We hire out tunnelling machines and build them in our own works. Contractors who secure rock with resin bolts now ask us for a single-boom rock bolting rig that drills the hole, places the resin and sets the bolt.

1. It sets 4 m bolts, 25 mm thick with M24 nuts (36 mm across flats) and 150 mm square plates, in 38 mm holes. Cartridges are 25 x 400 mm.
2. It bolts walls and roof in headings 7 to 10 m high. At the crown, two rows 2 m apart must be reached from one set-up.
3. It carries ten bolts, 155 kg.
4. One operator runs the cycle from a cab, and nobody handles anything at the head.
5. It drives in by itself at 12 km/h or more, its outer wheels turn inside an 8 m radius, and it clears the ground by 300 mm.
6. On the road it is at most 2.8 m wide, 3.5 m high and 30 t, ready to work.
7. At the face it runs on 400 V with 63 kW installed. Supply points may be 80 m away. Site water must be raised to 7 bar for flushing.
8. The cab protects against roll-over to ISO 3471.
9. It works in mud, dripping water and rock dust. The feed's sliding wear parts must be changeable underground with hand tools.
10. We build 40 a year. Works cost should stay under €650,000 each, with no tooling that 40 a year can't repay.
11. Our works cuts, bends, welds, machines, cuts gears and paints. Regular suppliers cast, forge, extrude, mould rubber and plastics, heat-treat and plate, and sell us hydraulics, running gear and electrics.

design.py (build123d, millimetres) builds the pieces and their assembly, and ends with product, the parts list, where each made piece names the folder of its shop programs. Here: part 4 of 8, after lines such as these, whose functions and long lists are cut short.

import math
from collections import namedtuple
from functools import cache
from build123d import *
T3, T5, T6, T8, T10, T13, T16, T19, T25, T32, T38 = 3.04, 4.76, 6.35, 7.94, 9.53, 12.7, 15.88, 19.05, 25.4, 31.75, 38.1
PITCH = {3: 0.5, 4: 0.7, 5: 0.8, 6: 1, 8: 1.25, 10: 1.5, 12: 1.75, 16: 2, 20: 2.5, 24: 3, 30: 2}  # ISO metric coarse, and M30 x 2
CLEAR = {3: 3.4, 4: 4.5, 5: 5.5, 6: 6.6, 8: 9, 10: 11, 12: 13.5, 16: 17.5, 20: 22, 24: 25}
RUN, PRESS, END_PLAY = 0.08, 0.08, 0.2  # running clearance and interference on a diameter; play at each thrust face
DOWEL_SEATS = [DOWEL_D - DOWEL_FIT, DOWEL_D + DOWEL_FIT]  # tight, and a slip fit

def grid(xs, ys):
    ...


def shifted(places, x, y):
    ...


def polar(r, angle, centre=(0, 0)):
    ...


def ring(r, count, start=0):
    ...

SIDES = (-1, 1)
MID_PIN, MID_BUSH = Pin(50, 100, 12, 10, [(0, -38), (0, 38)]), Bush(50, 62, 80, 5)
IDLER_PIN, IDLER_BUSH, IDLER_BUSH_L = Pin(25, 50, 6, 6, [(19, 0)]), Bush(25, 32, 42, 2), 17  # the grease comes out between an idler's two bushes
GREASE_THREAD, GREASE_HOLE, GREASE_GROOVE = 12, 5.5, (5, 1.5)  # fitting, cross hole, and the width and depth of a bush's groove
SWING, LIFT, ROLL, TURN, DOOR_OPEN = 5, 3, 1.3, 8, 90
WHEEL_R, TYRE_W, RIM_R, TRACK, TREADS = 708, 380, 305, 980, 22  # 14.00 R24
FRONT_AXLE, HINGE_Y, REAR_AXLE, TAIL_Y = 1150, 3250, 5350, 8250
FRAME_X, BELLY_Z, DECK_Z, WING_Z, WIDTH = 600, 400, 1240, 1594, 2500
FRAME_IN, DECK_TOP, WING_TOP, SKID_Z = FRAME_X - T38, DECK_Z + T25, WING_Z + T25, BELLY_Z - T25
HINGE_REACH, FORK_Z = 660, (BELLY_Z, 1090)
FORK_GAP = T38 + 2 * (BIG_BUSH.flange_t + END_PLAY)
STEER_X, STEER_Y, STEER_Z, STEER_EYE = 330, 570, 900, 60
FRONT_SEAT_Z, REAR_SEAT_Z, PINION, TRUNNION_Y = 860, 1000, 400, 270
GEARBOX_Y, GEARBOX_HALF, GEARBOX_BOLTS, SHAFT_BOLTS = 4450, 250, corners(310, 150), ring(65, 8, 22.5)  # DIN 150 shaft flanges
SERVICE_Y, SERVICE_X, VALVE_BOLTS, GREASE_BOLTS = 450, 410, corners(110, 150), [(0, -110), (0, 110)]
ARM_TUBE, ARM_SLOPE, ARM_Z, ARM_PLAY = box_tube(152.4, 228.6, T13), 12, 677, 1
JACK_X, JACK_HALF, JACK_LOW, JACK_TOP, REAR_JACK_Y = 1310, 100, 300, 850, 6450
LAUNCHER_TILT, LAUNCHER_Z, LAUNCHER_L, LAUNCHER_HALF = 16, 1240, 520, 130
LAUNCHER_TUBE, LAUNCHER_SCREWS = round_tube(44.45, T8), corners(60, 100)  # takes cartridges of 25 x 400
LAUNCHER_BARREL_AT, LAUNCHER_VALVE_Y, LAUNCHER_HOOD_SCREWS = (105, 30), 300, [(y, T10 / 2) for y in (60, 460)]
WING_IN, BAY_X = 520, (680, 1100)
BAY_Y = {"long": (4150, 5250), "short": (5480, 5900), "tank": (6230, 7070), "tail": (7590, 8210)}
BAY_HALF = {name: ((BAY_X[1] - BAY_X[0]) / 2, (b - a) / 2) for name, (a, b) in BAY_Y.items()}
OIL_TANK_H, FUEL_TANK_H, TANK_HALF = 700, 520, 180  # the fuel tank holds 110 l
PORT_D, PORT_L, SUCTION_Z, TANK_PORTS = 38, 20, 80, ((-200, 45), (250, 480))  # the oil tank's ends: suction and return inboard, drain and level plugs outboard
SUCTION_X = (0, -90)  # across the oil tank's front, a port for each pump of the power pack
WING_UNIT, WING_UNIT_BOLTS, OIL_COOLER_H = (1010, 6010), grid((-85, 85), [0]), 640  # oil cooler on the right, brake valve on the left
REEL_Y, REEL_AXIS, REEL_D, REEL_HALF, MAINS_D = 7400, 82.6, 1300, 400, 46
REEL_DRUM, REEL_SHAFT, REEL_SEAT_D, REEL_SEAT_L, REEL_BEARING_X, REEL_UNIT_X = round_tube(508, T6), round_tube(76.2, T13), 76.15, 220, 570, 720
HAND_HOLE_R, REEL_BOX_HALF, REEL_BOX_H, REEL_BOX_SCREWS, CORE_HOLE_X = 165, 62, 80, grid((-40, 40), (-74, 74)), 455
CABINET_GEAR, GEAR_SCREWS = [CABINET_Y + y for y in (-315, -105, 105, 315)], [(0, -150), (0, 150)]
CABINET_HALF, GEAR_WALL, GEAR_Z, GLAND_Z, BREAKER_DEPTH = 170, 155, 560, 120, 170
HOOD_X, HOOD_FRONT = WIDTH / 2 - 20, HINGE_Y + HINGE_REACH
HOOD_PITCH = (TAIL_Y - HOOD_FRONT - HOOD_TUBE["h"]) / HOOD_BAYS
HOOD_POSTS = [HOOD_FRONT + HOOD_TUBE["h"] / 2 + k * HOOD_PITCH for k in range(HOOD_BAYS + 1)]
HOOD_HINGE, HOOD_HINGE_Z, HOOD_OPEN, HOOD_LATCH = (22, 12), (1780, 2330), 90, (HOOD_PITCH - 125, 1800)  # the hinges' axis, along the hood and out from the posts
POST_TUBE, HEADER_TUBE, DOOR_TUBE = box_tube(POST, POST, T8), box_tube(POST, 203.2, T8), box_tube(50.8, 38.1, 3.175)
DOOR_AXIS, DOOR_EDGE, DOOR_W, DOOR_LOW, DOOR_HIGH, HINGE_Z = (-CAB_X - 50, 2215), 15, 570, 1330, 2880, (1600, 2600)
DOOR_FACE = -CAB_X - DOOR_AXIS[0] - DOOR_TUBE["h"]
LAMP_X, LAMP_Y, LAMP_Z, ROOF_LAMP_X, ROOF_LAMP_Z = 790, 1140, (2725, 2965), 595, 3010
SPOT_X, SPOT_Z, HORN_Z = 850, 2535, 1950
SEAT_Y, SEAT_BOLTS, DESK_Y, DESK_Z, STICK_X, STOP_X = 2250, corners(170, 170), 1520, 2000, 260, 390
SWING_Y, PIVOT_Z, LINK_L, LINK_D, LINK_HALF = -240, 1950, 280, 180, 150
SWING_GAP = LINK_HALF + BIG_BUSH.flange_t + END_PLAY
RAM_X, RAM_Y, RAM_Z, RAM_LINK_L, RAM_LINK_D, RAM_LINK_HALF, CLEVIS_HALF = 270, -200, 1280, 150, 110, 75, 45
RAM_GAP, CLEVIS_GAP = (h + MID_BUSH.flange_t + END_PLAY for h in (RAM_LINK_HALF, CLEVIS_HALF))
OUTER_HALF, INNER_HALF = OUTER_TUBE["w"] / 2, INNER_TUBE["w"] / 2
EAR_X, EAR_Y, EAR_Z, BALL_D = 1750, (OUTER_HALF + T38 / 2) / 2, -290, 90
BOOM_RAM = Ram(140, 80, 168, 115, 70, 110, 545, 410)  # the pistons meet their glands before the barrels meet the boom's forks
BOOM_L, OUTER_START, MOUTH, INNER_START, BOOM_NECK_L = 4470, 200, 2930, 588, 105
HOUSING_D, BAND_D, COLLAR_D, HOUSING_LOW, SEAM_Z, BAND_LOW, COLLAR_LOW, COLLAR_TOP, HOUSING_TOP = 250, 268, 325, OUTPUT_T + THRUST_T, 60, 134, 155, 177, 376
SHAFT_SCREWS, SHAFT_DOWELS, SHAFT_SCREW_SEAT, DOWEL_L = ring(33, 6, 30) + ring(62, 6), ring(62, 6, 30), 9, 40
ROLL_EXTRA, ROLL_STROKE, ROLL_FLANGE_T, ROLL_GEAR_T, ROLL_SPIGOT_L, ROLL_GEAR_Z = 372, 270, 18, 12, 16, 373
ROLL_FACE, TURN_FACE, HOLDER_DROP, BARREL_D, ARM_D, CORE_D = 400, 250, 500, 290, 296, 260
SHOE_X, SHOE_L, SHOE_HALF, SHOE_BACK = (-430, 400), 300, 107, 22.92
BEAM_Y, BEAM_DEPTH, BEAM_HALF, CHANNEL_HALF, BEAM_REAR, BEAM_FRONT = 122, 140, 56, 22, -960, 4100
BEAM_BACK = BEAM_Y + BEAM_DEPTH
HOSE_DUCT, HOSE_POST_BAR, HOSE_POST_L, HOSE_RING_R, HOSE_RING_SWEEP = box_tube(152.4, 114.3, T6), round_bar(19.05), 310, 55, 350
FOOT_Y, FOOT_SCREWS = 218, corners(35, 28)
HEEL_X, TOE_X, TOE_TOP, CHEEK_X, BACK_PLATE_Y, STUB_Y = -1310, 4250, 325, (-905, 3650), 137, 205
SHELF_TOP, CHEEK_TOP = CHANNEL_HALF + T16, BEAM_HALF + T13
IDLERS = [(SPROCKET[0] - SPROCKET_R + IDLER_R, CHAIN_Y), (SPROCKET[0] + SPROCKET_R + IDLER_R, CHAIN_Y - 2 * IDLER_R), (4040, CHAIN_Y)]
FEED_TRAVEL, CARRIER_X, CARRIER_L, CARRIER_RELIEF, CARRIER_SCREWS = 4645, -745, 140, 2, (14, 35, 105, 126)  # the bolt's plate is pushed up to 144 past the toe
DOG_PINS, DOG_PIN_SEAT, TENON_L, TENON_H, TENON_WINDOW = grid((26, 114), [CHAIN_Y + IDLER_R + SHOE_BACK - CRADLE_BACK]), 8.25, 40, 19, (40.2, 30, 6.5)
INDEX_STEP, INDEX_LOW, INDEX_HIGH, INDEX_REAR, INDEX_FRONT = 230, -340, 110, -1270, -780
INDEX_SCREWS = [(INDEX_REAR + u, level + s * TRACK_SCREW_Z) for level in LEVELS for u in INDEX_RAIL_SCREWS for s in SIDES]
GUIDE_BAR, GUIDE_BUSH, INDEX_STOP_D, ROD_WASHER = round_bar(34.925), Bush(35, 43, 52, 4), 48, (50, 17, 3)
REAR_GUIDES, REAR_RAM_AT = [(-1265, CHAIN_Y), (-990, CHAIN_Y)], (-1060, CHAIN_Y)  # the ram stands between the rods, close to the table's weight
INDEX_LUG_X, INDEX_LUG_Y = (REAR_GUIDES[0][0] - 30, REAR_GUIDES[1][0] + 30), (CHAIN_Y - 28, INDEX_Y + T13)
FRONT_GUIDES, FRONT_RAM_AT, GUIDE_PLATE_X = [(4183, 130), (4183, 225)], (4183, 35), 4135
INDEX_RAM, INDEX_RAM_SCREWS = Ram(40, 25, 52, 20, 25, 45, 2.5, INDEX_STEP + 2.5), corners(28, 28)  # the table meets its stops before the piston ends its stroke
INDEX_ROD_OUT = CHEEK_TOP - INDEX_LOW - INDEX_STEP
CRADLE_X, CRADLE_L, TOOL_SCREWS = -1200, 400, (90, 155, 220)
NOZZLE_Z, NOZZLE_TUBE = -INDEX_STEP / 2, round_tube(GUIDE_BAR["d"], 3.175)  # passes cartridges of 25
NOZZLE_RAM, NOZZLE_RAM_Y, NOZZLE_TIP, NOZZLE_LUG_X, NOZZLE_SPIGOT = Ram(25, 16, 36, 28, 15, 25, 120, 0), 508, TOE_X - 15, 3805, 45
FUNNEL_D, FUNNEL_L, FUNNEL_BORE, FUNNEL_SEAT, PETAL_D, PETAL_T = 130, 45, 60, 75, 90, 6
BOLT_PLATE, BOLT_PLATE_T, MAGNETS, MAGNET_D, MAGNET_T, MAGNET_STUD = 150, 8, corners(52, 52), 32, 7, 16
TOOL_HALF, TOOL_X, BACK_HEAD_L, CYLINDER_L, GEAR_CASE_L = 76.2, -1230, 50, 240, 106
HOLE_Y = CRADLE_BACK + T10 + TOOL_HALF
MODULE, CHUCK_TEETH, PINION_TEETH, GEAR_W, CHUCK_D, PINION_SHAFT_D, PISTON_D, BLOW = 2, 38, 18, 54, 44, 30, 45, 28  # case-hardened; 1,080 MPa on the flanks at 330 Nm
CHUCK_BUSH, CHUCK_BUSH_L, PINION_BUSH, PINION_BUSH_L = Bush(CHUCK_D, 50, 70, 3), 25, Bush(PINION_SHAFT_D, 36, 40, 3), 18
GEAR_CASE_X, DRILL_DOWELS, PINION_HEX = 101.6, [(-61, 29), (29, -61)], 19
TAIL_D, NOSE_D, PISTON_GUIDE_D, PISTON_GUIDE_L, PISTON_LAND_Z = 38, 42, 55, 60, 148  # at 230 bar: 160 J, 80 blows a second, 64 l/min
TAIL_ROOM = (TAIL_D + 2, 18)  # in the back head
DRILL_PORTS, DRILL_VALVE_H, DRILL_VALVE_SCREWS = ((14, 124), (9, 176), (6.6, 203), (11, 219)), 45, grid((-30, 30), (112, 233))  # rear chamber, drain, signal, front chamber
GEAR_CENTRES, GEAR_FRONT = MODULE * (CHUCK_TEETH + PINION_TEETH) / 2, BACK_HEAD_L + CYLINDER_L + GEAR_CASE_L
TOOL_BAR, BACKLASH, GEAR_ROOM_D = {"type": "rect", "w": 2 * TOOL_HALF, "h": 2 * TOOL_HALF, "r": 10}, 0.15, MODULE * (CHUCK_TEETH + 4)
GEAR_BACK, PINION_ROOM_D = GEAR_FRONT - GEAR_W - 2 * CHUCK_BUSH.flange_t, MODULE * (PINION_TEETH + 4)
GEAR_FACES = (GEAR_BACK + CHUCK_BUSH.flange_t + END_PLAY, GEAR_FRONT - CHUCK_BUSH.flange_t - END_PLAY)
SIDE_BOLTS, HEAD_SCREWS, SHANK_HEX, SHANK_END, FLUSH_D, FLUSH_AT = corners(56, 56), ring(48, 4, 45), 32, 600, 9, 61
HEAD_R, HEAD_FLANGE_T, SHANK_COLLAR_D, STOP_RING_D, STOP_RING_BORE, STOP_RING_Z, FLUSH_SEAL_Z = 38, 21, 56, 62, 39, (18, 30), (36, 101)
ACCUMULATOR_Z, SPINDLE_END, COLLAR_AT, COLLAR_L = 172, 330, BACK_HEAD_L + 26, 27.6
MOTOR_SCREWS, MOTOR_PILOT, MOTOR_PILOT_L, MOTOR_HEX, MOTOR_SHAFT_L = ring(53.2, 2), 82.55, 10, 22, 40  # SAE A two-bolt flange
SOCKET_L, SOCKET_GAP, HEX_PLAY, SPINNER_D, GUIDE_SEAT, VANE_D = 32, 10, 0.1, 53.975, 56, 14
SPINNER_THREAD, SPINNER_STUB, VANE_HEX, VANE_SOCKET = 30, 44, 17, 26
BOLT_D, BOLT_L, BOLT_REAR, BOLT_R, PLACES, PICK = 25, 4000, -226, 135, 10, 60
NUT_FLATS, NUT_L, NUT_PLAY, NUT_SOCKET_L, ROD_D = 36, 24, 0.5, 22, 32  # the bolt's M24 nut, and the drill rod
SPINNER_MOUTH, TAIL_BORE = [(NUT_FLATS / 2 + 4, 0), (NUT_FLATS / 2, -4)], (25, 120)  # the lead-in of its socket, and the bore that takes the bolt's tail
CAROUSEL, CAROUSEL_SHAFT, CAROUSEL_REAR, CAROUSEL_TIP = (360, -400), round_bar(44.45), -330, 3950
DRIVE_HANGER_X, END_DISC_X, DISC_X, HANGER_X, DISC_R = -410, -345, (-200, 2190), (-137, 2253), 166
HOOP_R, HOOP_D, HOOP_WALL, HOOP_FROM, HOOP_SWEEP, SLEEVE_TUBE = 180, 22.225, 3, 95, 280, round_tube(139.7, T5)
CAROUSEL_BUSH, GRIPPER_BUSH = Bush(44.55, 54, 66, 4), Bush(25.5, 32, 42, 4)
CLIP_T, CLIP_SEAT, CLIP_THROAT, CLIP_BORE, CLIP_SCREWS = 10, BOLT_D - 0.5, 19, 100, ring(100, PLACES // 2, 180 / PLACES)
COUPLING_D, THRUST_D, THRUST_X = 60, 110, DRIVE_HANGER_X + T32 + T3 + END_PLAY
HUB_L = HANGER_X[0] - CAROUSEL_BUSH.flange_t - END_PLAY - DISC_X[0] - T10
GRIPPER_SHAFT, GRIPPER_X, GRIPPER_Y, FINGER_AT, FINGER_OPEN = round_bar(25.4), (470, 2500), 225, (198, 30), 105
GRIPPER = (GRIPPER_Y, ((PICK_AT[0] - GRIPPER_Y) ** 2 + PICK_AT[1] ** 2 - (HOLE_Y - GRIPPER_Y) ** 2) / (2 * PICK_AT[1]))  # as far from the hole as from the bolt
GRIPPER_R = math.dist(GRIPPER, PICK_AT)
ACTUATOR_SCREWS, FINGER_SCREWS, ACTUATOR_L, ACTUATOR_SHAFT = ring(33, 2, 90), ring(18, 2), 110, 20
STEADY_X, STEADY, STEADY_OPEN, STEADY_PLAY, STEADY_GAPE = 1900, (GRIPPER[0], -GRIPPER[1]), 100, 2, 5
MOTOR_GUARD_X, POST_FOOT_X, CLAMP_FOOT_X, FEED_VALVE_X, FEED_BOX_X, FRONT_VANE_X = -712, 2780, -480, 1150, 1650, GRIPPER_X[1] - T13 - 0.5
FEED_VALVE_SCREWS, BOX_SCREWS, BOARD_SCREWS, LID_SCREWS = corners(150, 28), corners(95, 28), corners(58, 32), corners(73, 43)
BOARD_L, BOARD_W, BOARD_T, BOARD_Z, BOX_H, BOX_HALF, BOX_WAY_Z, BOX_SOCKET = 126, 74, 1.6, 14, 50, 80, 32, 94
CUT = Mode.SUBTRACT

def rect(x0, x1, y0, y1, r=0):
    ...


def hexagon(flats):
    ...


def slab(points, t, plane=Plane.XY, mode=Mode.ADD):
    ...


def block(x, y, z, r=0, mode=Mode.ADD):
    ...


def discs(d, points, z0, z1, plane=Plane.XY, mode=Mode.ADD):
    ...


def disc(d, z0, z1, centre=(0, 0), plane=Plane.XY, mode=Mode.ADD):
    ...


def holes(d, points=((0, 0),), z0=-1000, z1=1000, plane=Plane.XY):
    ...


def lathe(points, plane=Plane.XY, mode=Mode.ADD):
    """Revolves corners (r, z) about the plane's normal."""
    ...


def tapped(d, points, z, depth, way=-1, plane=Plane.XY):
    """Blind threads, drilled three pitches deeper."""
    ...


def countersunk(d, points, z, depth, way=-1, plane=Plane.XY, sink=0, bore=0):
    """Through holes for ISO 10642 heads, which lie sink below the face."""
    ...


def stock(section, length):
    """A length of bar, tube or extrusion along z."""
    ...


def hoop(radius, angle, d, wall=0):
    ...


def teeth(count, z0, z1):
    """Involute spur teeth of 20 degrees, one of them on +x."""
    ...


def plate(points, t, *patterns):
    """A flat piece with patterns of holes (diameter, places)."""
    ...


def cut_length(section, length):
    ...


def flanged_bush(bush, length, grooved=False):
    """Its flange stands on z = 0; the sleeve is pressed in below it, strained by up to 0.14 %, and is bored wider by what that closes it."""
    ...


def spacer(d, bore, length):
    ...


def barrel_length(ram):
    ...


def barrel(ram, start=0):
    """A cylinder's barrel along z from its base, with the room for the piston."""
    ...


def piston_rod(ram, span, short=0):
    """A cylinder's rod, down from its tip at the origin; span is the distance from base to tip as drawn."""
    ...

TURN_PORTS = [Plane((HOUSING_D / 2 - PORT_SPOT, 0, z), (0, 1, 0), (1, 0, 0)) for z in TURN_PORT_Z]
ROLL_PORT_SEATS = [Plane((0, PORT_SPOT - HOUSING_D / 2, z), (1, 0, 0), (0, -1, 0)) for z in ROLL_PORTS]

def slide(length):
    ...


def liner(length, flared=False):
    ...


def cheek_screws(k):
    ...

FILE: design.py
@cache
def make_front_cheek():
    """The front idler's pin dowels it to the beam and takes the toe's push; the screws, far behind, take the moment."""
    (x, y), (idler_x, idler_y) = FRONT_RAM_AT, IDLERS[2]
    return plate([(CHEEK_X[1] - 55, 165, 10), (BEAM_FRONT + 8, 165), (BEAM_FRONT + 35, -12, 15), (TOE_X, -12), (TOE_X, BEAM_BACK), (CHEEK_X[1] - 55, BEAM_BACK, 10)], T13,
                 (CLEAR[10], cheek_screws(1)), (GUIDE_BUSH.outer, FRONT_GUIDES), (34, [FRONT_RAM_AT]), (CLEAR[8], shifted(INDEX_RAM_SCREWS, x, y)),
                 (IDLER_PIN.d, IDLERS[2:]), (IDLER_PIN.screw, shifted(IDLER_PIN.screws, idler_x, idler_y)))


def make_toe_plate():
    """It ends short of the hole, so that a bolt's plate passes it."""
    return plate([(-25, -250, 20), (130, -250, 30), (230, -125, 60), (TOE_TOP, -125, 20), (TOE_TOP, 125, 20), (230, 125, 60), (130, 360, 20), (55, 360, 20)], T25)


def make_hose_stay():
    return plate([(-40, 0), (40, 0), (40, 145, 30), (-40, 145, 30)], T10, (56, [(0, 105)]))


def make_hose_post():
    return cut_length(HOSE_POST_BAR, HOSE_POST_L)


def make_hose_ring():
    with BuildPart() as piece:
        hoop(HOSE_RING_R, HOSE_RING_SWEEP, T6)
    return piece.part


def make_feed_valve_bank():
    with BuildPart() as piece:
        block((-168, 168), (-44, 44), (0, T10), 8)
        block((-130, 130), (-40, 40), (T10, 110))
        for x in range(-125, 125, 42):
            block((x + 2, x + 38), (-44, 44), (60, 130), 4)
        discs(30, [(x, 0) for x in range(-105, 125, 42)], 130, 185)
        holes(CLEAR[10], FEED_VALVE_SCREWS)
    return piece.part


@cache
def make_module_box():
    with BuildPart() as piece:
        block((-108, 108), (-42, 42), (0, 6), 8)
        block((-BOX_HALF, BOX_HALF), (-50, 50), (0, BOX_H), 8)
        disc(28, -BOX_SOCKET, BOX_SOCKET, (0, BOX_WAY_Z), Plane.YZ)
        block((3 - BOX_HALF, BOX_HALF - 3), (-47, 47), (4, BOX_H), 5, CUT)
        discs(11, LID_SCREWS, 4, BOX_H)
        discs(7, BOARD_SCREWS, 4, BOARD_Z)
        holes(4, LID_SCREWS, BOX_H - 14, BOX_H)
        holes(3, BOARD_SCREWS, BOARD_Z - 9, BOARD_Z)
        holes(CLEAR[10], BOX_SCREWS)
    return piece.part


@cache
def make_module_lid():
    return plate(rect(-BOX_HALF, BOX_HALF, -50, 50, 8), 4, (CLEAR[4], LID_SCREWS))


@cache
def make_module_board():
    return plate(rect(-BOARD_L / 2, BOARD_L / 2, -BOARD_W / 2, BOARD_W / 2), BOARD_T, (3.2, BOARD_SCREWS))


# ================================================================ Indexers, cradles and tools, mostly
def make_index_plate():
    return plate(rect(INDEX_REAR - 25, INDEX_FRONT, INDEX_LOW, INDEX_HIGH), T13, (10, INDEX_SCREWS), (100, [(x, -INDEX_STEP / 2) for x in (-1170, -1025, -880)]))


def index_lug(*cut_out):
    (rear, front), (near, far) = INDEX_LUG_X, INDEX_LUG_Y
    return [(rear, near, 15), *cut_out, (front, near, 15), (front, far), (rear, far)]


def make_upper_index_lug():
    return plate(index_lug(), T16, (GUIDE_BUSH.d, REAR_GUIDES), (CLEAR[12], [REAR_RAM_AT]))


def make_lower_index_lug():
    """It passes round the ram's barrel."""
    (x, y), near = REAR_RAM_AT, INDEX_LUG_Y[0]
    return plate(index_lug((x - 30, near, 5), (x - 30, y + 30, 25), (x + 30, y + 30, 25), (x + 30, near, 5)), T16, (GUIDE_BUSH.d, REAR_GUIDES))


@cache
def make_index_stop():
    """At each end of the step two of them stand on the guide bushes, and so put a pair of index rails in line with the track."""
    return spacer(INDEX_STOP_D, GUIDE_BUSH.d + 0.2, INDEX_HIGH - CHEEK_TOP - GUIDE_BUSH.flange_t)


@cache
def make_rod_washer():
    return spacer(*ROD_WASHER)


@cache
def make_guide_rod():
    """Its ends sit in the bores of both lugs."""
    length = INDEX_HIGH - INDEX_LOW + 2 * T16
    with BuildPart() as piece:
        stock(GUIDE_BAR, length)
        tapped(16, [(0, 0)], 0, 31, way=1)
        tapped(16, [(0, 0)], length, 31)
    return piece.part


@cache
def make_guide_bush():
    return flanged_bush(GUIDE_BUSH, T13)


@cache
def make_index_barrel():
    end = barrel_length(INDEX_RAM)
    with BuildPart() as piece:
        barrel(INDEX_RAM)
        block((-38, 38), (-38, 38), (end - 18, end), 6)
        holes(INDEX_RAM.rod + RUN, z0=end - 18, z1=end)
        holes(8, INDEX_RAM_SCREWS)
    return piece.part


@cache
def make_index_rod():
    with BuildPart() as piece:
        piston_rod(INDEX_RAM, barrel_length(INDEX_RAM) + INDEX_ROD_OUT)
        holes(12, z0=-28, z1=0)
    return piece.part


def make_upper_guide_lug():
    return plate(rect(GUIDE_PLATE_X - 8, 4215, 100, 400, 12), T16, (GUIDE_BUSH.d, FRONT_GUIDES))


def make_lower_guide_lug():
    return plate(rect(GUIDE_PLATE_X - 8, 4215, 10, 400, 12), T16, (GUIDE_BUSH.d, FRONT_GUIDES), (CLEAR[12], [FRONT_RAM_AT]))


def make_guide_plate():
    return plate([(290, INDEX_LOW), (400, INDEX_LOW), (545, -315, 30), (545, -70, 30), (500, 55, 30), (400, INDEX_HIGH), (290, INDEX_HIGH)], T25,
                 (GUIDE_SEAT, [(HOLE_Y, 0)]), (GUIDE_BUSH.outer, [(HOLE_Y, NOZZLE_Z)]), (FUNNEL_SEAT, [(HOLE_Y, -INDEX_STEP)]),
                 (CLEAR[12], [(NOZZLE_RAM_Y, NOZZLE_Z)]), (6, shifted(MAGNETS, HOLE_Y, -INDEX_STEP)))


def make_drill_guide():
    r = (GUIDE_SEAT + PRESS) / 2
    with BuildPart() as piece:
        lathe([(20.5, -50), (r - 1, -50), (r, -48), (r, 0), (38, 0), (38, 14), (30, 14), (20.5, 2)])
    return piece.part


def make_bolt_funnel():
    """Gathers the bolt's sagging tip, and passes its nut and the spinner."""
    r, bore, mouth = (FUNNEL_SEAT + PRESS) / 2, FUNNEL_BORE / 2, FUNNEL_D / 2
    with BuildPart() as piece:
        lathe([(bore, -25), (r - 1, -25), (r, -23), (r, 0), (mouth + 3, 0), (mouth + 3, FUNNEL_L), (mouth, FUNNEL_L), (bore, 0)])
    return piece.part


def make_centraliser():
    """Its six rubber petals centre the bolt, and fold aside for the nut."""
    with BuildPart() as piece:
        slab(rect(-BOLT_PLATE / 2, BOLT_PLATE / 2, -BOLT_PLATE / 2, BOLT_PLATE / 2, 15), PETAL_T)
        holes(CLEAR[6], MAGNETS)
        holes(BOLT_D + 1)
        with BuildSketch():
            with PolarLocations(0, 3, angular_range=180):
                SlotOverall(PETAL_D, 3)
        extrude(amount=PETAL_T, mode=CUT)
    return piece.part


@cache
def make_plate_magnet():
    with BuildPart() as piece:
        lathe([(0, -MAGNET_STUD), (3, -MAGNET_STUD), (3, 0), (MAGNET_D / 2, 0), (MAGNET_D / 2, MAGNET_T), (0, MAGNET_T)])
    return piece.part


def make_bolt_plate():
    """It waits on the four magnets, which also clamp the centraliser; the bolt passes through it, and the nut takes it to the rock."""
    return plate(rect(-BOLT_PLATE / 2, BOLT_PLATE / 2, -BOLT_PLATE / 2, BOLT_PLATE / 2, 8), BOLT_PLATE_T, (BOLT_D + 7, [(0, 0)]))


def make_nozzle():
    """Its tapered tip is pushed 80 into the drilled hole before the cartridges are shot."""
    r, length = NOZZLE_TUBE["d"] / 2, NOZZLE_TIP - NOZZLE_LUG_X + NOZZLE_SPIGOT
    with BuildPart() as piece:
        stock(NOZZLE_TUBE, length)
        lathe([(r, length - 12), (r, length), (r - 2.2, length)], mode=CUT)
    return piece.part


def make_nozzle_lug():
    reach = NOZZLE_RAM_Y - HOLE_Y
    return plate([(-32, -32, 24), (reach + 16, -16, 14), (reach + 16, 16, 14), (-32, 32, 24)], T10, (NOZZLE_TUBE["d"] + 0.4, [(0, 0)]), (CLEAR[10], [(reach, 0)]))


def make_nozzle_barrel():
    with BuildPart() as piece:
        barrel(NOZZLE_RAM)
        holes(12, z0=0, z1=23)
    return piece.part


def make_nozzle_rod():
    with BuildPart() as piece:
        piston_rod(NOZZLE_RAM, GUIDE_PLATE_X - NOZZLE_LUG_X - T10)
        holes(10, z0=-24, z1=0)
    return piece.part


@cache
def make_cradle():
    with BuildPart() as piece:
        slide(CRADLE_L)
        holes(CLEAR[16], [(0, z) for z in TOOL_SCREWS], plane=Plane.YZ)
    return piece.part


@cache
def make_cradle_liner():
    return liner(CRADLE_L, flared=True)


@cache
def make_cradle_plate():
    return plate(rect(0, CARRIER_X + CARRIER_L + T19 + 8 - CRADLE_X, -SHOE_HALF, SHOE_HALF, 10), T10, (CLEAR[16], [(x, 0) for x in TOOL_SCREWS]), (110, [(x, 0) for x in (330, 530)]))


@cache
def make_catch_bar():
    return plate(rect(0, T19, 8 - SHOE_HALF, SHOE_HALF - 8, 3), T16)


def make_carrier():
    length, width, r = TENON_WINDOW
    with BuildPart() as piece:
        slide(CARRIER_L)
        block((0, CARRIER_RELIEF), (-SHOE_HALF, SHOE_HALF), (0, CARRIER_L), mode=CUT)
        slab(rect(-width / 2, width / 2, (CARRIER_L - length) / 2, (CARRIER_L + length) / 2, r), SHOE_BACK, Plane.YZ, CUT)
        countersunk(8, [(0, z) for z in CARRIER_SCREWS], CARRIER_RELIEF, SHOE_BACK - CARRIER_RELIEF, way=1, plane=Plane.YZ)
    return piece.part


@cache
def make_carrier_liner():
    return liner(CARRIER_L)


def make_chain_dog():
    """Each end of the chain is pinned to it, and its tenon takes the feed force into the carrier."""
    (rear, pitch_line), (front, _) = DOG_PINS
    tenon = [(CARRIER_L + s * TENON_L) / 2 for s in SIDES]
    body = [(0, 0), (0, pitch_line / 2), (rear - 12, pitch_line - 9, 6), (front + 12, pitch_line - 9, 6), (CARRIER_L, pitch_line / 2), (CARRIER_L, 0)]
    with BuildPart() as piece:
        slab([*body, (tenon[1], 0), (tenon[1], TENON_H, 3), (tenon[0], TENON_H, 3), (tenon[0], 0)], T16)
        holes(DOG_PIN_SEAT, DOG_PINS)
        tapped(8, [(x, T16 / 2) for x in CARRIER_SCREWS], 0, 18, way=1, plane=Plane.XZ)
    return piece.part


def tool_block(z0, z1):
    """A length of the square bar that the tools are made from."""
    block((-TOOL_HALF, TOOL_HALF), (-TOOL_HALF, TOOL_HALF), (z0, z1), TOOL_BAR["r"])


TOOL_FEET = [(0, CRADLE_X + x - TOOL_X) for x in TOOL_SCREWS]
PINION_AT = (GEAR_CENTRES, 0)
PISTON_GUIDES = (BACK_HEAD_L, BACK_HEAD_L + CYLINDER_L - PISTON_GUIDE_L)
DRILL_JOINTS = (BACK_HEAD_L, BACK_HEAD_L + CYLINDER_L, GEAR_FRONT)


def dowel_holes(z, way, depth=DOWEL_L / 2 + 2):
    """Each joint of the drill's housing has two dowels, tight in the part behind it and a slip fit in the part ahead."""
    holes(DOWEL_SEATS[way > 0], DRILL_DOWELS, *sorted((z, z + way * depth)))


def gear_outline():
    return rect(-TOOL_HALF, GEAR_CASE_X, -TOOL_HALF, TOOL_HALF, TOOL_BAR["r"])


def make_back_head():
    h = TOOL_HALF
    with BuildPart() as piece:
        slab([(-h, -h, 10), (h, -h, 10), (128, -20, 20), (128, 20, 20), (h, h, 10), (-h, h, 10)], BACK_HEAD_L)
        holes(16, SIDE_BOLTS)
        holes(PINION_BUSH.outer, [PINION_AT])
        holes(MOTOR_PILOT + 0.05, [PINION_AT], 0, MOTOR_PILOT_L)
        tapped(12, [(GEAR_CENTRES + x, y) for x, y in MOTOR_SCREWS], 0, 22, way=1)
        holes(TAIL_ROOM[0], z0=BACK_HEAD_L - TAIL_ROOM[1], z1=BACK_HEAD_L)  # the piston's tail runs on into it
        holes(9, [(0, BACK_HEAD_L - 10)], 0, h, Plane.XZ)  # vent
        dowel_holes(BACK_HEAD_L, -1)
    return piece.part


def make_drill_cylinder():
    with BuildPart() as piece:
        tool_block(BACK_HEAD_L, BACK_HEAD_L + CYLINDER_L)
        holes(PISTON_D)
        holes(PINION_SHAFT_D + 1, [PINION_AT])
        holes(CLEAR[16], SIDE_BOLTS)
        tapped(16, TOOL_FEET, -TOOL_HALF, 25, way=1, plane=Plane.YZ)
        for z in PISTON_GUIDES:
            holes(PISTON_GUIDE_D, z0=z, z1=z + PISTON_GUIDE_L)
        for d, z in DRILL_PORTS:
            holes(d, [(0, z)], -TOOL_HALF, 0, Plane.XZ)
        tapped(8, DRILL_VALVE_SCREWS, -TOOL_HALF, 18, way=1, plane=Plane.XZ)
        dowel_holes(DRILL_JOINTS[0], 1)
        dowel_holes(DRILL_JOINTS[1], -1)
    return piece.part


def make_rear_piston_guide():
    return spacer(PISTON_GUIDE_D - 0.02, TAIL_D, PISTON_GUIDE_L)


def make_front_piston_guide():
    return spacer(PISTON_GUIDE_D - 0.02, NOSE_D, PISTON_GUIDE_L)


def make_percussion_valve():
    """Keeps the front chamber under pressure, and switches the rear one as the piston's groove opens the signal port to pressure or drain."""
    top = TOOL_HALF + DRILL_VALVE_H
    with BuildPart() as piece:
        block((-42, 42), (TOOL_HALF, top), (100, 245))
        holes(CLEAR[8], DRILL_VALVE_SCREWS, plane=Plane.XZ)
        holes(20, [(0, ACCUMULATOR_Z)], -top, 24 - top, Plane.XZ)
        for d, z in DRILL_PORTS:
            holes(d, [(0, z)], -TOOL_HALF - 12, 0, Plane.XZ)
    return piece.part


def make_gear_case():
    with BuildPart() as piece:
        slab(gear_outline(), GEAR_CASE_L, Plane.XY.offset(DRILL_JOINTS[1]))
        holes(CHUCK_BUSH.outer)
        holes(PINION_BUSH.outer, [PINION_AT])
        holes(GEAR_ROOM_D, z0=GEAR_BACK)
        holes(PINION_ROOM_D, [PINION_AT], z0=GEAR_BACK)
        holes(CLEAR[16], SIDE_BOLTS)
        holes(12, [(0, sum(GEAR_FACES) / 2)], GEAR_CENTRES, GEAR_CASE_X, Plane.YZ)  # oil mist, which leaves past the bushes and the shank
        dowel_holes(DRILL_JOINTS[1], 1)
        dowel_holes(GEAR_FRONT, -1)
    return piece.part


def make_gear_cover():
    with BuildPart() as piece:
        slab(gear_outline(), T25)
        holes(CHUCK_BUSH.outer)
        holes(PINION_BUSH.outer, [PINION_AT], 0, PINION_BUSH_L + 2)
        holes(CLEAR[16], SIDE_BOLTS)
        holes(12, HEAD_SCREWS)
        dowel_holes(0, 1, T25)
    return piece.part


@cache
def make_chuck_bush():
    """The rear one's flange takes the feed's thrust from the chuck."""
    return flanged_bush(CHUCK_BUSH, CHUCK_BUSH_L)


@cache
def make_pinion_bush():
    return flanged_bush(PINION_BUSH, PINION_BUSH_L)


def make_flushing_head():
    seat, bore, ring_top, (seal, front) = STOP_RING_D / 2, STOP_RING_BORE / 2, STOP_RING_Z[1], FLUSH_SEAL_Z
    with BuildPart() as piece:
        lathe([(seat, 0), (59, 0), (59, HEAD_FLANGE_T), (HEAD_R, HEAD_FLANGE_T), (HEAD_R, front - 10), (HEAD_R - 6, front), (25, front), (25, seal), (bore, seal), (bore, ring_top), (seat, ring_top)])
        holes(CLEAR[12], HEAD_SCREWS)
        holes(12, [(0, FLUSH_AT)], 0, 40, Plane.YZ)  # water
    return piece.part


def make_stop_ring():
    """Hardened; it takes the shank's collar when the bit is free, and when a rod is pulled."""
    r, bore, (low, top) = (STOP_RING_D + PRESS / 2) / 2, STOP_RING_BORE / 2, STOP_RING_Z
    with BuildPart() as piece:
        lathe([(bore + 1, low), (r, low), (r, top - 1), (r - 1, top), (bore, top), (bore, low + 1)])
    return piece.part


def make_flushing_seal():
    with BuildPart() as piece:
        lathe(rect(19 + RUN / 2, 25 + PRESS / 2, 0, FLUSH_SEAL_Z[1] - FLUSH_SEAL_Z[0]))
        lathe(rect(18, 22.5, 17, 33), mode=CUT)
        holes(11, [(0, FLUSH_AT - FLUSH_SEAL_Z[0])], 0, 40, Plane.YZ)
    return piece.part


def make_chuck():
    rear, front, r = GEAR_BACK - CHUCK_BUSH_L, GEAR_FRONT + CHUCK_BUSH_L, (CHUCK_D - RUN) / 2
    with BuildPart() as piece:
        lathe([(0, rear), (r - 1, rear), (r, rear + 1), (r, front - 1), (r - 1, front), (0, front)])
        teeth(CHUCK_TEETH, *GEAR_FACES)
        slab(hexagon(SHANK_HEX + HEX_PLAY), 1000, mode=CUT)
    return piece.part


def make_pinion_shaft():
    """Runs in three bushes, one at the motor and one on each side of its teeth."""
    rear, front, r = MOTOR_PILOT_L, GEAR_FRONT + PINION_BUSH_L, (PINION_SHAFT_D - RUN) / 2
    with BuildPart() as piece:
        lathe([(0, rear), (r - 1, rear), (r, rear + 1), (r, front - 1), (r - 1, front), (0, front)])
        teeth(PINION_TEETH, *GEAR_FACES)
        slab(hexagon(PINION_HEX + HEX_PLAY), SOCKET_L, Plane.XY.offset(rear), CUT)
    return piece.part


STRIKE = DRILL_JOINTS[1] + 50


def make_impact_piston():
    """Drawn as it strikes."""
    r, tail, nose = ((d - RUN) / 2 for d in (PISTON_D, TAIL_D, NOSE_D))
    rear = BACK_HEAD_L + BLOW
    with BuildPart() as piece:
        lathe([(0, rear), (tail - 1, rear), (tail, rear + 1), (tail, PISTON_LAND_Z), (r, PISTON_LAND_Z), (r, 178), (r - 3, 178), (r - 3, 203), (r, 203), (r, 220), (nose, 220), (nose, 294), (15, 300),
               (15, STRIKE - 1), (14, STRIKE), (0, STRIKE)])
    return piece.part


def make_shank():
    collar = GEAR_FRONT + T25
    with BuildPart() as piece:
        slab(hexagon(SHANK_HEX), collar - STRIKE, Plane.XY.offset(STRIKE))
        lathe([(0, collar), (21.5, collar), (21.5, collar + 1), (SHANK_COLLAR_D / 2, collar + 4), (SHANK_COLLAR_D / 2, collar + 14), (19, collar + 14), (19, SHANK_END), (0, SHANK_END)])
        holes(FLUSH_D, z0=collar + FLUSH_AT - 8, z1=SHANK_END)
        holes(FLUSH_D - 1, [(0, collar + FLUSH_AT)], 0, 40, Plane.YZ)
    return piece.part


def make_drill_rod():
    length = TOE_X - 15 - TOOL_X - SHANK_END
    with BuildPart() as piece:  # R32 rod with a button bit of 38
        lathe([(0, 0), (19, 0), (19, -70), (27, -70), (27, 70), (16, 100), (16, length - 90), (17.5, length - 90), (19, length - 8), (14, length), (0, length)])
        holes(FLUSH_D, z0=0, z1=length)
    return piece.part


def make_accumulator():
    with BuildPart() as piece:
        lathe([(0, -22), (10, -22), (10, 0), (55, 0), (55, 18), (30, 30), (0, 30)])
    return piece.part


def orbital_motor(length):
    with BuildPart() as piece:
        slab([(-76, 0, 14), (0, -56, 44), (76, 0, 14), (0, 56, 44)], 16, Plane.XY.offset(-16))
        lathe([(0, -length), (36, -length), (42, 8 - length), (42, -1), (MOTOR_PILOT / 2, -1), (MOTOR_PILOT / 2, 6), (0, 6)])
        block((-28, 28), (0, 52), (-100, -35), 4)
        lathe([(0, -60.1), (17.1, -60.1), (17.1, -39.9), (13.04, -39.9), (13.04, 6), (0, 6)], mode=CUT)
        holes(CLEAR[12], MOTOR_SCREWS)
    return piece.part


def make_drill_motor():
    return orbital_motor(125)


def make_bolt_motor():
    return orbital_motor(160)


def make_carousel_motor():
    return orbital_motor(250)


def orbital_shaft(flats):
    with BuildPart() as piece:  # its spline is drawn as a hexagon
        lathe([(0, -60), (17, -60), (17, -40), (13, -40), (13, 8), (0, 8)])
        slab(hexagon(flats), MOTOR_SHAFT_L)
    return piece.part


@cache
def make_motor_shaft():
    return orbital_shaft(MOTOR_HEX)


def make_drill_motor_shaft():
    return orbital_shaft(PINION_HEX)


SPINDLE_BORE = ((SPINNER_THREAD - PITCH[SPINNER_THREAD], SPINNER_STUB + 14), (SPINNER_THREAD, SPINNER_STUB + 6))  # drilled, then tapped
ROTATOR_FRONT, ROTATOR_WELL, ROTATOR_GREASE = BACK_HEAD_L + CYLINDER_L, BACK_HEAD_L + 45, BACK_HEAD_L + 140


def make_rotator_housing():
    with BuildPart() as piece:
        tool_block(BACK_HEAD_L, ROTATOR_FRONT)
        holes(MID_BUSH.outer)
        holes(MOTOR_PILOT + 0.05, z0=0, z1=ROTATOR_WELL)
        tapped(12, MOTOR_SCREWS, BACK_HEAD_L, 22, way=1)
        tapped(16, TOOL_FEET, -TOOL_HALF, 25, way=1, plane=Plane.YZ)
        holes(CLEAR[12], [(0, COLLAR_AT)], 0, TOOL_HALF, Plane.XZ)  # for the collar's key
        holes(GREASE_THREAD, [(0, ROTATOR_GREASE)], 0, TOOL_HALF, Plane.YZ)
    return piece.part

def make_rotator_spindle():
    r, rear, collar = (MID_BUSH.d - RUN) / 2, BACK_HEAD_L + 10, ROTATOR_FRONT + MID_BUSH.flange_t + END_PLAY
    with BuildPart() as piece:
        lathe([(0, rear), (r - 1, rear), (r, rear + 1), (r, collar), (37, collar), (37, SPINDLE_END - 2), (35, SPINDLE_END), (0, SPINDLE_END)])
        slab(hexagon(MOTOR_HEX + HEX_PLAY), SOCKET_L, Plane.XY.offset(rear), CUT)
        for d, depth in SPINDLE_BORE:
            holes(d, z0=SPINDLE_END - depth, z1=SPINDLE_END)
    return piece.part


def set_collar(d, bore, length):
    with BuildPart() as piece:
        lathe([(bore / 2 + 0.5, 0), (d / 2 - 1, 0), (d / 2, 1), (d / 2, length - 1), (d / 2 - 1, length), (bore / 2 + 0.5, length), (bore / 2, length - 0.5), (bore / 2, 0.5)])
        holes(10, [(0, length / 2)], 0, d, Plane.XZ)
    return piece.part


def make_spindle_collar():
    return set_collar(76, MID_BUSH.d, COLLAR_L)


def make_bolt_spinner():
    """Drives the bolt's nut, and follows it through the funnel up to the rock; the nut can then run 98 up the thread."""
    length, r = BOLT_REAR - SOCKET_GAP - TOOL_X - SPINDLE_END, SPINNER_THREAD / 2
    with BuildPart() as piece:
        lathe([(0, -SPINNER_STUB), (r - 2.5, -SPINNER_STUB), (r, 2.5 - SPINNER_STUB), (r, -8), (r - 2.5, -8), (r - 2.5, 0), (SPINNER_D / 2, 0), (SPINNER_D / 2, length), (0, length)])
        slab(hexagon(NUT_FLATS + NUT_PLAY), NUT_SOCKET_L, Plane.XY.offset(length - NUT_SOCKET_L), CUT)
        lathe(shifted([(0, 0), *SPINNER_MOUTH, (0, SPINNER_MOUTH[1][1])], 0, length), mode=CUT)
        holes(TAIL_BORE[0], z0=length - TAIL_BORE[1], z1=length)
    return piece.part


# ================================================================ Carousel and bolt grippers
FOOT_LOW = -BEAM_HALF - T10


def make_drive_hanger():
    y, z = CAROUSEL
    return plate([(FOOT_Y - 40, FOOT_LOW), (FOOT_Y - 40, -150, 30), (y - 45, -235, 20), (y - 45, z + 85), (y - 82, z + 50, 40), (y - 82, z - 82, 80), (y + 82, z - 82, 80), (y + 82, z + 50, 40), (y + 25, z + 95),
                  (y + 25, -195, 30), (FOOT_Y + 40, -115, 20), (FOOT_Y + 40, FOOT_LOW)], T32, (MOTOR_PILOT + 0.05, [CAROUSEL]), (12, [(y + u, z + v) for u, v in MOTOR_SCREWS]))


def make_disc_sleeve():
    return cut_length(SLEEVE_TUBE, END_DISC_X - DRIVE_HANGER_X - T32)


def make_end_disc():
    with BuildPart() as piece:
        disc(320, 0, T6, (0, -45))
        holes(THRUST_D + 12)
    return piece.part


def make_carousel_coupling():
    """Its collar stands on the thrust ring when the feed points at the roof."""
    rear, collar, socket, r = DRIVE_HANGER_X + 10 - CAROUSEL_REAR, THRUST_X - CAROUSEL_REAR, CAROUSEL_SHAFT["d"] / 2 + 0.1, COUPLING_D / 2
    with BuildPart() as piece:
        lathe([(0, rear), (r - 1, rear), (r, rear + 1), (r, collar), (THRUST_D / 2, collar), (THRUST_D / 2, collar + 10), (r, collar + 10), (r, 18), (r - 2, 20), (socket, 20), (socket, 0), (0, 0)])
        slab(hexagon(MOTOR_HEX + HEX_PLAY), SOCKET_L, Plane.XY.offset(rear), CUT)
    return piece.part


def make_thrust_ring():
    return spacer(THRUST_D + 10, COUPLING_D + 0.5, T3)


def make_carousel_shaft():
    return cut_length(CAROUSEL_SHAFT, CAROUSEL_TIP - CAROUSEL_REAR)


def make_bolt_rest():
    """The bolts stand on it when the feed points at the roof; their nuts lie between it and the rear disc."""
    return spacer(2 * (BOLT_R + BOLT_D / 2 + 8), CAROUSEL_SHAFT["d"] + 0.2, T8)


@cache
def make_notched_disc():
    with BuildPart() as piece:
        with BuildSketch():
            Circle(DISC_R)
            Circle(CAROUSEL_SHAFT["d"] / 2 + 0.3, mode=CUT)
            with PolarLocations(BOLT_R + 30, PLACES):
                SlotCenterToCenter(56, BOLT_D + 5, mode=CUT)
        extrude(amount=T10)
        holes(8, CLIP_SCREWS)
    return piece.part


@cache
def make_bolt_clip():
    """A rubber keyhole at each notch: it grips its bolt in any pose, and lets go at about 200 N."""
    throat, mouth = CLIP_THROAT / 2, BOLT_R + 20
    with BuildPart() as piece:
        with BuildSketch():
            Circle(DISC_R)
            Circle(CLIP_BORE / 2, mode=CUT)
            with PolarLocations(0, PLACES):
                Polygon((BOLT_R, -throat), (mouth, -throat), (DISC_R, -BOLT_D / 2 - 4), (DISC_R, BOLT_D / 2 + 4), (mouth, throat), (BOLT_R, throat), align=None, mode=CUT)
            with PolarLocations(BOLT_R, PLACES):
                Circle(CLIP_SEAT / 2, mode=CUT)
        extrude(amount=CLIP_T)
        holes(CLEAR[8], CLIP_SCREWS)
    return piece.part


@cache
def make_disc_hub():
    return set_collar(72, CAROUSEL_SHAFT["d"] + 0.05, HUB_L)


@cache
def make_hanger():
    y, z = CAROUSEL
    neck = lambda r, s: polar(19, 78 - 90 * s, polar(r, 78, CAROUSEL))  # just past the pick place, which is emptied before each step, so that no bolt crosses it
    return plate([(FOOT_Y - 40, FOOT_LOW), (FOOT_Y - 40, -185, 30), (300, -236), (*neck(158, -1), 6), neck(52, -1), (y - 45, z + 28, 20), (y - 45, z - 45, 40), (y + 45, z - 45, 40), (y + 45, z + 22, 20), neck(52, 1),
                  (*neck(180, 1), 15), (270, -118), (FOOT_Y + 40, FOOT_LOW)], T13,
                 (CAROUSEL_BUSH.outer, [CAROUSEL]), (GRIPPER_BUSH.outer, [GRIPPER]), (8, [(GRIPPER[0] + u, GRIPPER[1] + v) for u, v in ACTUATOR_SCREWS]))


@cache
def make_carousel_bush():
    return flanged_bush(CAROUSEL_BUSH, T13)


@cache
def make_gripper_bush():
    return flanged_bush(GRIPPER_BUSH, T13 - 0.5)


@cache
def make_guard_hoop():
    with BuildPart() as piece:
        hoop(HOOP_R, HOOP_SWEEP, HOOP_D, HOOP_WALL)
    return piece.part


def make_gripper_shaft():
    with BuildPart() as piece:
        stock(GRIPPER_SHAFT, HANGER_X[1] + T13 + 10 - HANGER_X[0] - 1)
        slab(hexagon(VANE_HEX + HEX_PLAY), VANE_SOCKET, mode=CUT)
        lathe([(0, VANE_SOCKET), (VANE_HEX / 2, VANE_SOCKET), (0, VANE_SOCKET + 0.3 * VANE_HEX)], mode=CUT)
        holes(4, [(0, VANE_SOCKET - 5)], 0, 20, Plane.XZ)
    return piece.part


def jaw_arm(d, bore):
    """An arm with a corner seat for a bar of diameter d."""
    seat, r = GRIPPER_R - d / 2, d / 2
    return plate([(-30, -30, 28), (85, -42, 30), (135, -42, 20), (160, -15, 15), (195, -15, 15), (215, -30, 10), (GRIPPER_R + 14, -30, 5), (GRIPPER_R + 14, -r), (seat, -r), (seat, 12), (228, 56, 15), (165, 56, 15),
                  (130, -8, 15), (100, -8, 20), (25, 30, 30), (-30, 30, 28)], T13, (bore, [(0, 0)]), (15, [FINGER_AT]), (5, shifted(FINGER_SCREWS, *FINGER_AT)))


def make_gripper_arm():
    return jaw_arm(BOLT_D, GRIPPER_SHAFT["d"] + 0.4)


@cache
def make_finger():
    touch = polar(BOLT_D / 2, 45, (GRIPPER_R - FINGER_AT[0], -FINGER_AT[1]))
    return plate([(-16, -16, 15), (12, -16, 10), (28, -6), polar(20, 135, touch), polar(14, -45, touch), (84, -22, 4), (66, 12, 20), (-16, 16, 15)], T10, (VANE_D, [(0, 0)]))


def pressed_blank(d):
    return jaw_arm(d, VANE_HEX - 0.5)


def pressed_arm(d):
    """An arm that sits on its actuator's hexagon."""
    with BuildPart() as piece:
        add(pressed_blank(d))
        slab(hexagon(VANE_HEX - PRESS / 2), T13, mode=CUT)
    return piece.part


def make_front_gripper_arm():
    """Has its own actuator, and so guides the bolt until the spinner comes near: at most 2,080 are free, which buckle at 9 kN and whirl at 700 rpm."""
    return pressed_arm(BOLT_D)


def make_steady_arm():
    """Holds the drill rod at mid-span, which raises its buckling load from 5 to 19 kN, and swings up as the drill comes near."""
    return pressed_arm(ROD_D + STEADY_PLAY)


@cache
def make_steady_bracket():
    (y, z), low = STEADY, BEAM_HALF + T10
    return plate([(FOOT_Y - 40, low), (FOOT_Y + 40, low), (FOOT_Y + 40, z + 48, 25), (y - 33, z + 48, 25)], T13, (ACTUATOR_SHAFT + 1, [STEADY]), (8, shifted(ACTUATOR_SCREWS, y, z)))


def vane_actuator(half, wide, length, screws, d, shaft):
    with BuildPart() as piece:
        slab(rect(-half, half, -wide, wide, 0.6 * wide), length, Plane.XY.offset(-length))
        holes(shaft + 10.2, z0=-40.1, z1=-9.9)
        holes(shaft + RUN, z0=-10, z1=0)
        holes(CLEAR[d], screws)
    return piece.part


@cache
def make_gripper_actuator():
    return vane_actuator(44, 32, ACTUATOR_L, ring(33, 2), 8, ACTUATOR_SHAFT)


@cache
def make_finger_actuator():
    return vane_actuator(25, 18, 50, FINGER_SCREWS, 5, VANE_D)


def vane_rotor(shaft):
    disc(shaft + 10, -40, -10)
    disc(shaft, -10, 0.9)


@cache
def make_gripper_vane():
    with BuildPart() as piece:
        vane_rotor(ACTUATOR_SHAFT)
        slab(hexagon(VANE_HEX), VANE_SOCKET)
    return piece.part


@cache
def make_finger_vane():
    with BuildPart() as piece:  # its straight knurl is drawn plain
        vane_rotor(VANE_D)
        disc(VANE_D + PRESS, 0.9, T13 + 0.5 + T10)
    return piece.part


def make_rock_bolt():
    """With its nut, which a shear pin holds until the resin has set."""
    with BuildPart() as piece:
        slab(hexagon(NUT_FLATS), NUT_L)
        lathe([(0, NUT_L), (BOLT_D / 2, NUT_L), (BOLT_D / 2, BOLT_L - 12), (3, BOLT_L), (0, BOLT_L)])
    return piece.part


# ================================================================ Frames of the links
def side(x=0, y=0, z=0):
    """A piece's x, y and z along the link's y, z and x."""
    return Location(Plane((x, y, z), (0, 1, 0), (1, 0, 0)))


def cross(x=0, y=0, z=0):
    """A piece's x, y and z along the link's x, z and -y."""
    return Location(Plane((x, y, z), (1, 0, 0), (0, -1, 0)))


def point(frame, x=0, y=0, z=0):
    return tuple((frame * Pos(x, y, z)).position)


def way(frame, x=0, y=0, z=0):
    return tuple(Vector(point(frame, x, y, z)) - frame.position)


def between(base, tip, across):
    """The frames at both ends of a cylinder."""
    return [Location(Plane(end, across, Vector(tip) - Vector(base))) for end in (base, tip)]


def spread(frame, places, z=0, under=False):
    """A place at each hole of a pattern, at height z; under: turned over."""
    return [frame * Pos(x, y, z) * (FLIP if under else HERE) for x, y in places]


def both_ends(frame, half):
    return [frame * turn * Pos(0, 0, half) for turn in (HERE, FLIP)]


HERE, FLIP, HALF_TURN = Location(), Rot(180, 0, 0), Rot(0, 0, 180)
LINK = Pos(0, SWING_Y, PIVOT_Z) * Rot(0, 0, SWING - 90)
BOOM = LINK * Pos(LINK_L, 0, 0) * Rot(0, -LIFT, 0)
BOOM_TIP = BOOM * Pos(BOOM_L, 0, 0) * Rot(0, 0, 90)
WRIST = BOOM_TIP * Rot(0, ROLL, 0)
HEAD = WRIST * Rot(0, 0, TURN) * Pos(0, 0, -HOLDER_DROP)
RAM_TIPS = [point(BOOM, EAR_X, s * EAR_Y, EAR_Z) for s in SIDES]
RAM_LINKS = [Pos(s * RAM_X, RAM_Y, RAM_Z) * Rot(0, 0, math.degrees(math.atan2(y - RAM_Y, x - s * RAM_X))) for s, (x, y, _) in zip(SIDES, RAM_TIPS)]
RAM_ENDS = [(point(link, RAM_LINK_L), tip) for link, tip in zip(RAM_LINKS, RAM_TIPS)]
RAM_SPAN = sum(math.dist(base, tip) for base, tip in RAM_ENDS) / 2  # the swung boom draws one rod further out than this, and the other less
BOOM_RAMS = [between(base, tip, way(link, y=s)) for s, link, (base, tip) in zip(SIDES, RAM_LINKS, RAM_ENDS)]
HANDS = (HALF_TURN, HERE)  # left, right
UPRIGHT = Rot(-90, 0, 0)  # a piece's z along the link's y
FORWARD, BACKWARD = Rot(0, 0, -90), Rot(0, 0, 90)  # the way that a lug points

FORKS = [Pos(0, HINGE_Y, z) for z in FORK_Z]
HINGE_PINS = [FORKS[0] * BACKWARD * FLIP, FORKS[1] * BACKWARD * Pos(0, 0, 2 * T38 + FORK_GAP)]
STEER_ENDS = [Pos(s * STEER_X, HINGE_Y + e * STEER_Y, STEER_Z) * lug_way for e, lug_way in zip(SIDES, (BACKWARD, FORWARD)) for s in SIDES]
STEER_PINS = [end * Pos(0, 0, STEER_EYE / 2 + END_PLAY + T25) for end in STEER_ENDS]
STEER_RAMS = [between(point(STEER_ENDS[k]), point(STEER_ENDS[k + 2]), (0, 0, 1)) for k in (0, 1)]
WHEELS = [Pos(s * TRACK, y, WHEEL_R) * Rot(0, s * 90, 0) for y in (FRONT_AXLE, REAR_AXLE) for s in SIDES]
SHAFT_FLANGES = [cross(0, y, WHEEL_R) * turn for y, turn in ((FRONT_AXLE + PINION, FLIP), (GEARBOX_Y - GEARBOX_HALF, HERE), (GEARBOX_Y + GEARBOX_HALF, FLIP), (REAR_AXLE - PINION, HERE))]
ARMS = [hand * side(0, 0, ARM_Z) * Rot(ARM_SLOPE, 0, 0) for hand in HANDS]
JACKS = [Pos(s * x, y, 0) for x, y in ((JACK_X, 0), (FRAME_X + JACK_HALF, REAR_JACK_Y)) for s in SIDES]
BED = JACKS[0] * Pos(0, -110, LAUNCHER_Z) * Rot(LAUNCHER_TILT, 0, 0)
BREECH = BED * Pos(*LAUNCHER_BARREL_AT, T10 + LAUNCHER_TUBE["d"] / 2) * UPRIGHT * HALF_TURN
BAYS = {name: [Pos(s * sum(BAY_X) / 2, sum(ys) / 2, WING_TOP) for s in SIDES] for name, ys in BAY_Y.items()}
TANKS = [BAYS[bay][1] * Pos(0, 0, T13) for bay in ("tank", "tail")]
TANK_MOUTHS = [*[tank * cross(0, -BAY_HALF[bay][1] - T5 / 2, SUCTION_Z) for tank, bay in zip(TANKS, ("tank", "tail"))],
               *[at for s in SIDES for at in spread(TANKS[0] * side(), TANK_PORTS, s * TANK_HALF, s < 0)]]
SECOND_SUCTION = TANK_MOUTHS[0] * Pos(SUCTION_X[1], 0, 0)
WING_UNITS = [Pos(s * WING_UNIT[0], WING_UNIT[1], WING_TOP) for s in SIDES]
CABINET = BAYS["long"][0]
SWITCHGEAR = [CABINET * Pos(GEAR_WALL, y, GEAR_Z) * HALF_TURN * side() for y in CABINET_GEAR]
REEL = Pos(0, REEL_Y, WING_TOP + REEL_AXIS)
REEL_BOX = REEL * HALF_TURN * side(REEL_HALF + T8, HAND_HOLE_R)
REEL_FEET = [Pos(0, REEL_Y, WING_TOP) * hand * Pos(x, 0, 0) for x in (REEL_BEARING_X, REEL_UNIT_X) for hand in HANDS]
HOOD_SIDES = [Pos(0, y + HOOD_PITCH / 2, 0) * hand * side(HOOD_X, -HOOD_PITCH / 2) for hand in HANDS for y in HOOD_POSTS[:-1]]
HOOD_AXES = [[at * Pos(HOOD_HINGE[0], z, HOOD_HINGE[1]) * Rot(90, 0, 0) for z in HOOD_HINGE_Z] for at in HOOD_SIDES]
DOOR = Pos(*DOOR_AXIS, 0) * Rot(0, 0, 270 - DOOR_OPEN)
DOOR_MID = DOOR_FACE + DOOR_TUBE["h"] / 2
DESK = Pos(0, DESK_Y, DESK_Z)
LAMPS = [cross(x, LAMP_Y, z) for x, z in (*grid((-LAMP_X, LAMP_X), LAMP_Z), (-SPOT_X, SPOT_Z), (-SPOT_X - T3, HORN_Z))]
MODULES = [Pos(-SERVICE_X, SERVICE_Y, DECK_TOP), HEAD * Pos(FEED_BOX_X, FOOT_Y, BEAM_HALF)]

SWING_PIN = Pos(0, SWING_Y, PIVOT_Z + SWING_GAP + T38) * FORWARD
LIFT_PIN = BOOM * cross(0, -OUTER_HALF - T38)
EAR = BOOM * cross(EAR_X, 0, EAR_Z) * FORWARD
LINK_PINS = [Pos(s * RAM_X, RAM_Y, RAM_Z + RAM_GAP + T32) * FORWARD for s in SIDES]
MID_PINS = [*LINK_PINS, *[base * side(BOOM_RAM.outer / 2) for base, _ in BOOM_RAMS], EAR * Pos(0, 0, OUTER_HALF + T38)]
WALLS = [BOOM * Rot(90 * k, 0, 0) for k in range(4)]
ROLL_SEAT = Pos(0, ROLL_FACE + COLLAR_TOP + ROLL_EXTRA, 0) * Rot(90, 0, 0)
CASES = [WRIST * ROLL_SEAT, WRIST * Pos(0, 0, -TURN_FACE)]
OUTPUTS = [BOOM_TIP * ROLL_SEAT, HEAD * Pos(0, 0, HOLDER_DROP - TURN_FACE)]
CASE_TOPS, OUTPUT_TOPS = ([frames[0] * Pos(0, 0, ROLL_EXTRA), frames[1]] for frames in (CASES, OUTPUTS))
PORT_VALVES = [*[CASES[0] * seat.location for seat in ROLL_PORT_SEATS], *[CASES[1] * seat.location for seat in TURN_PORTS]]
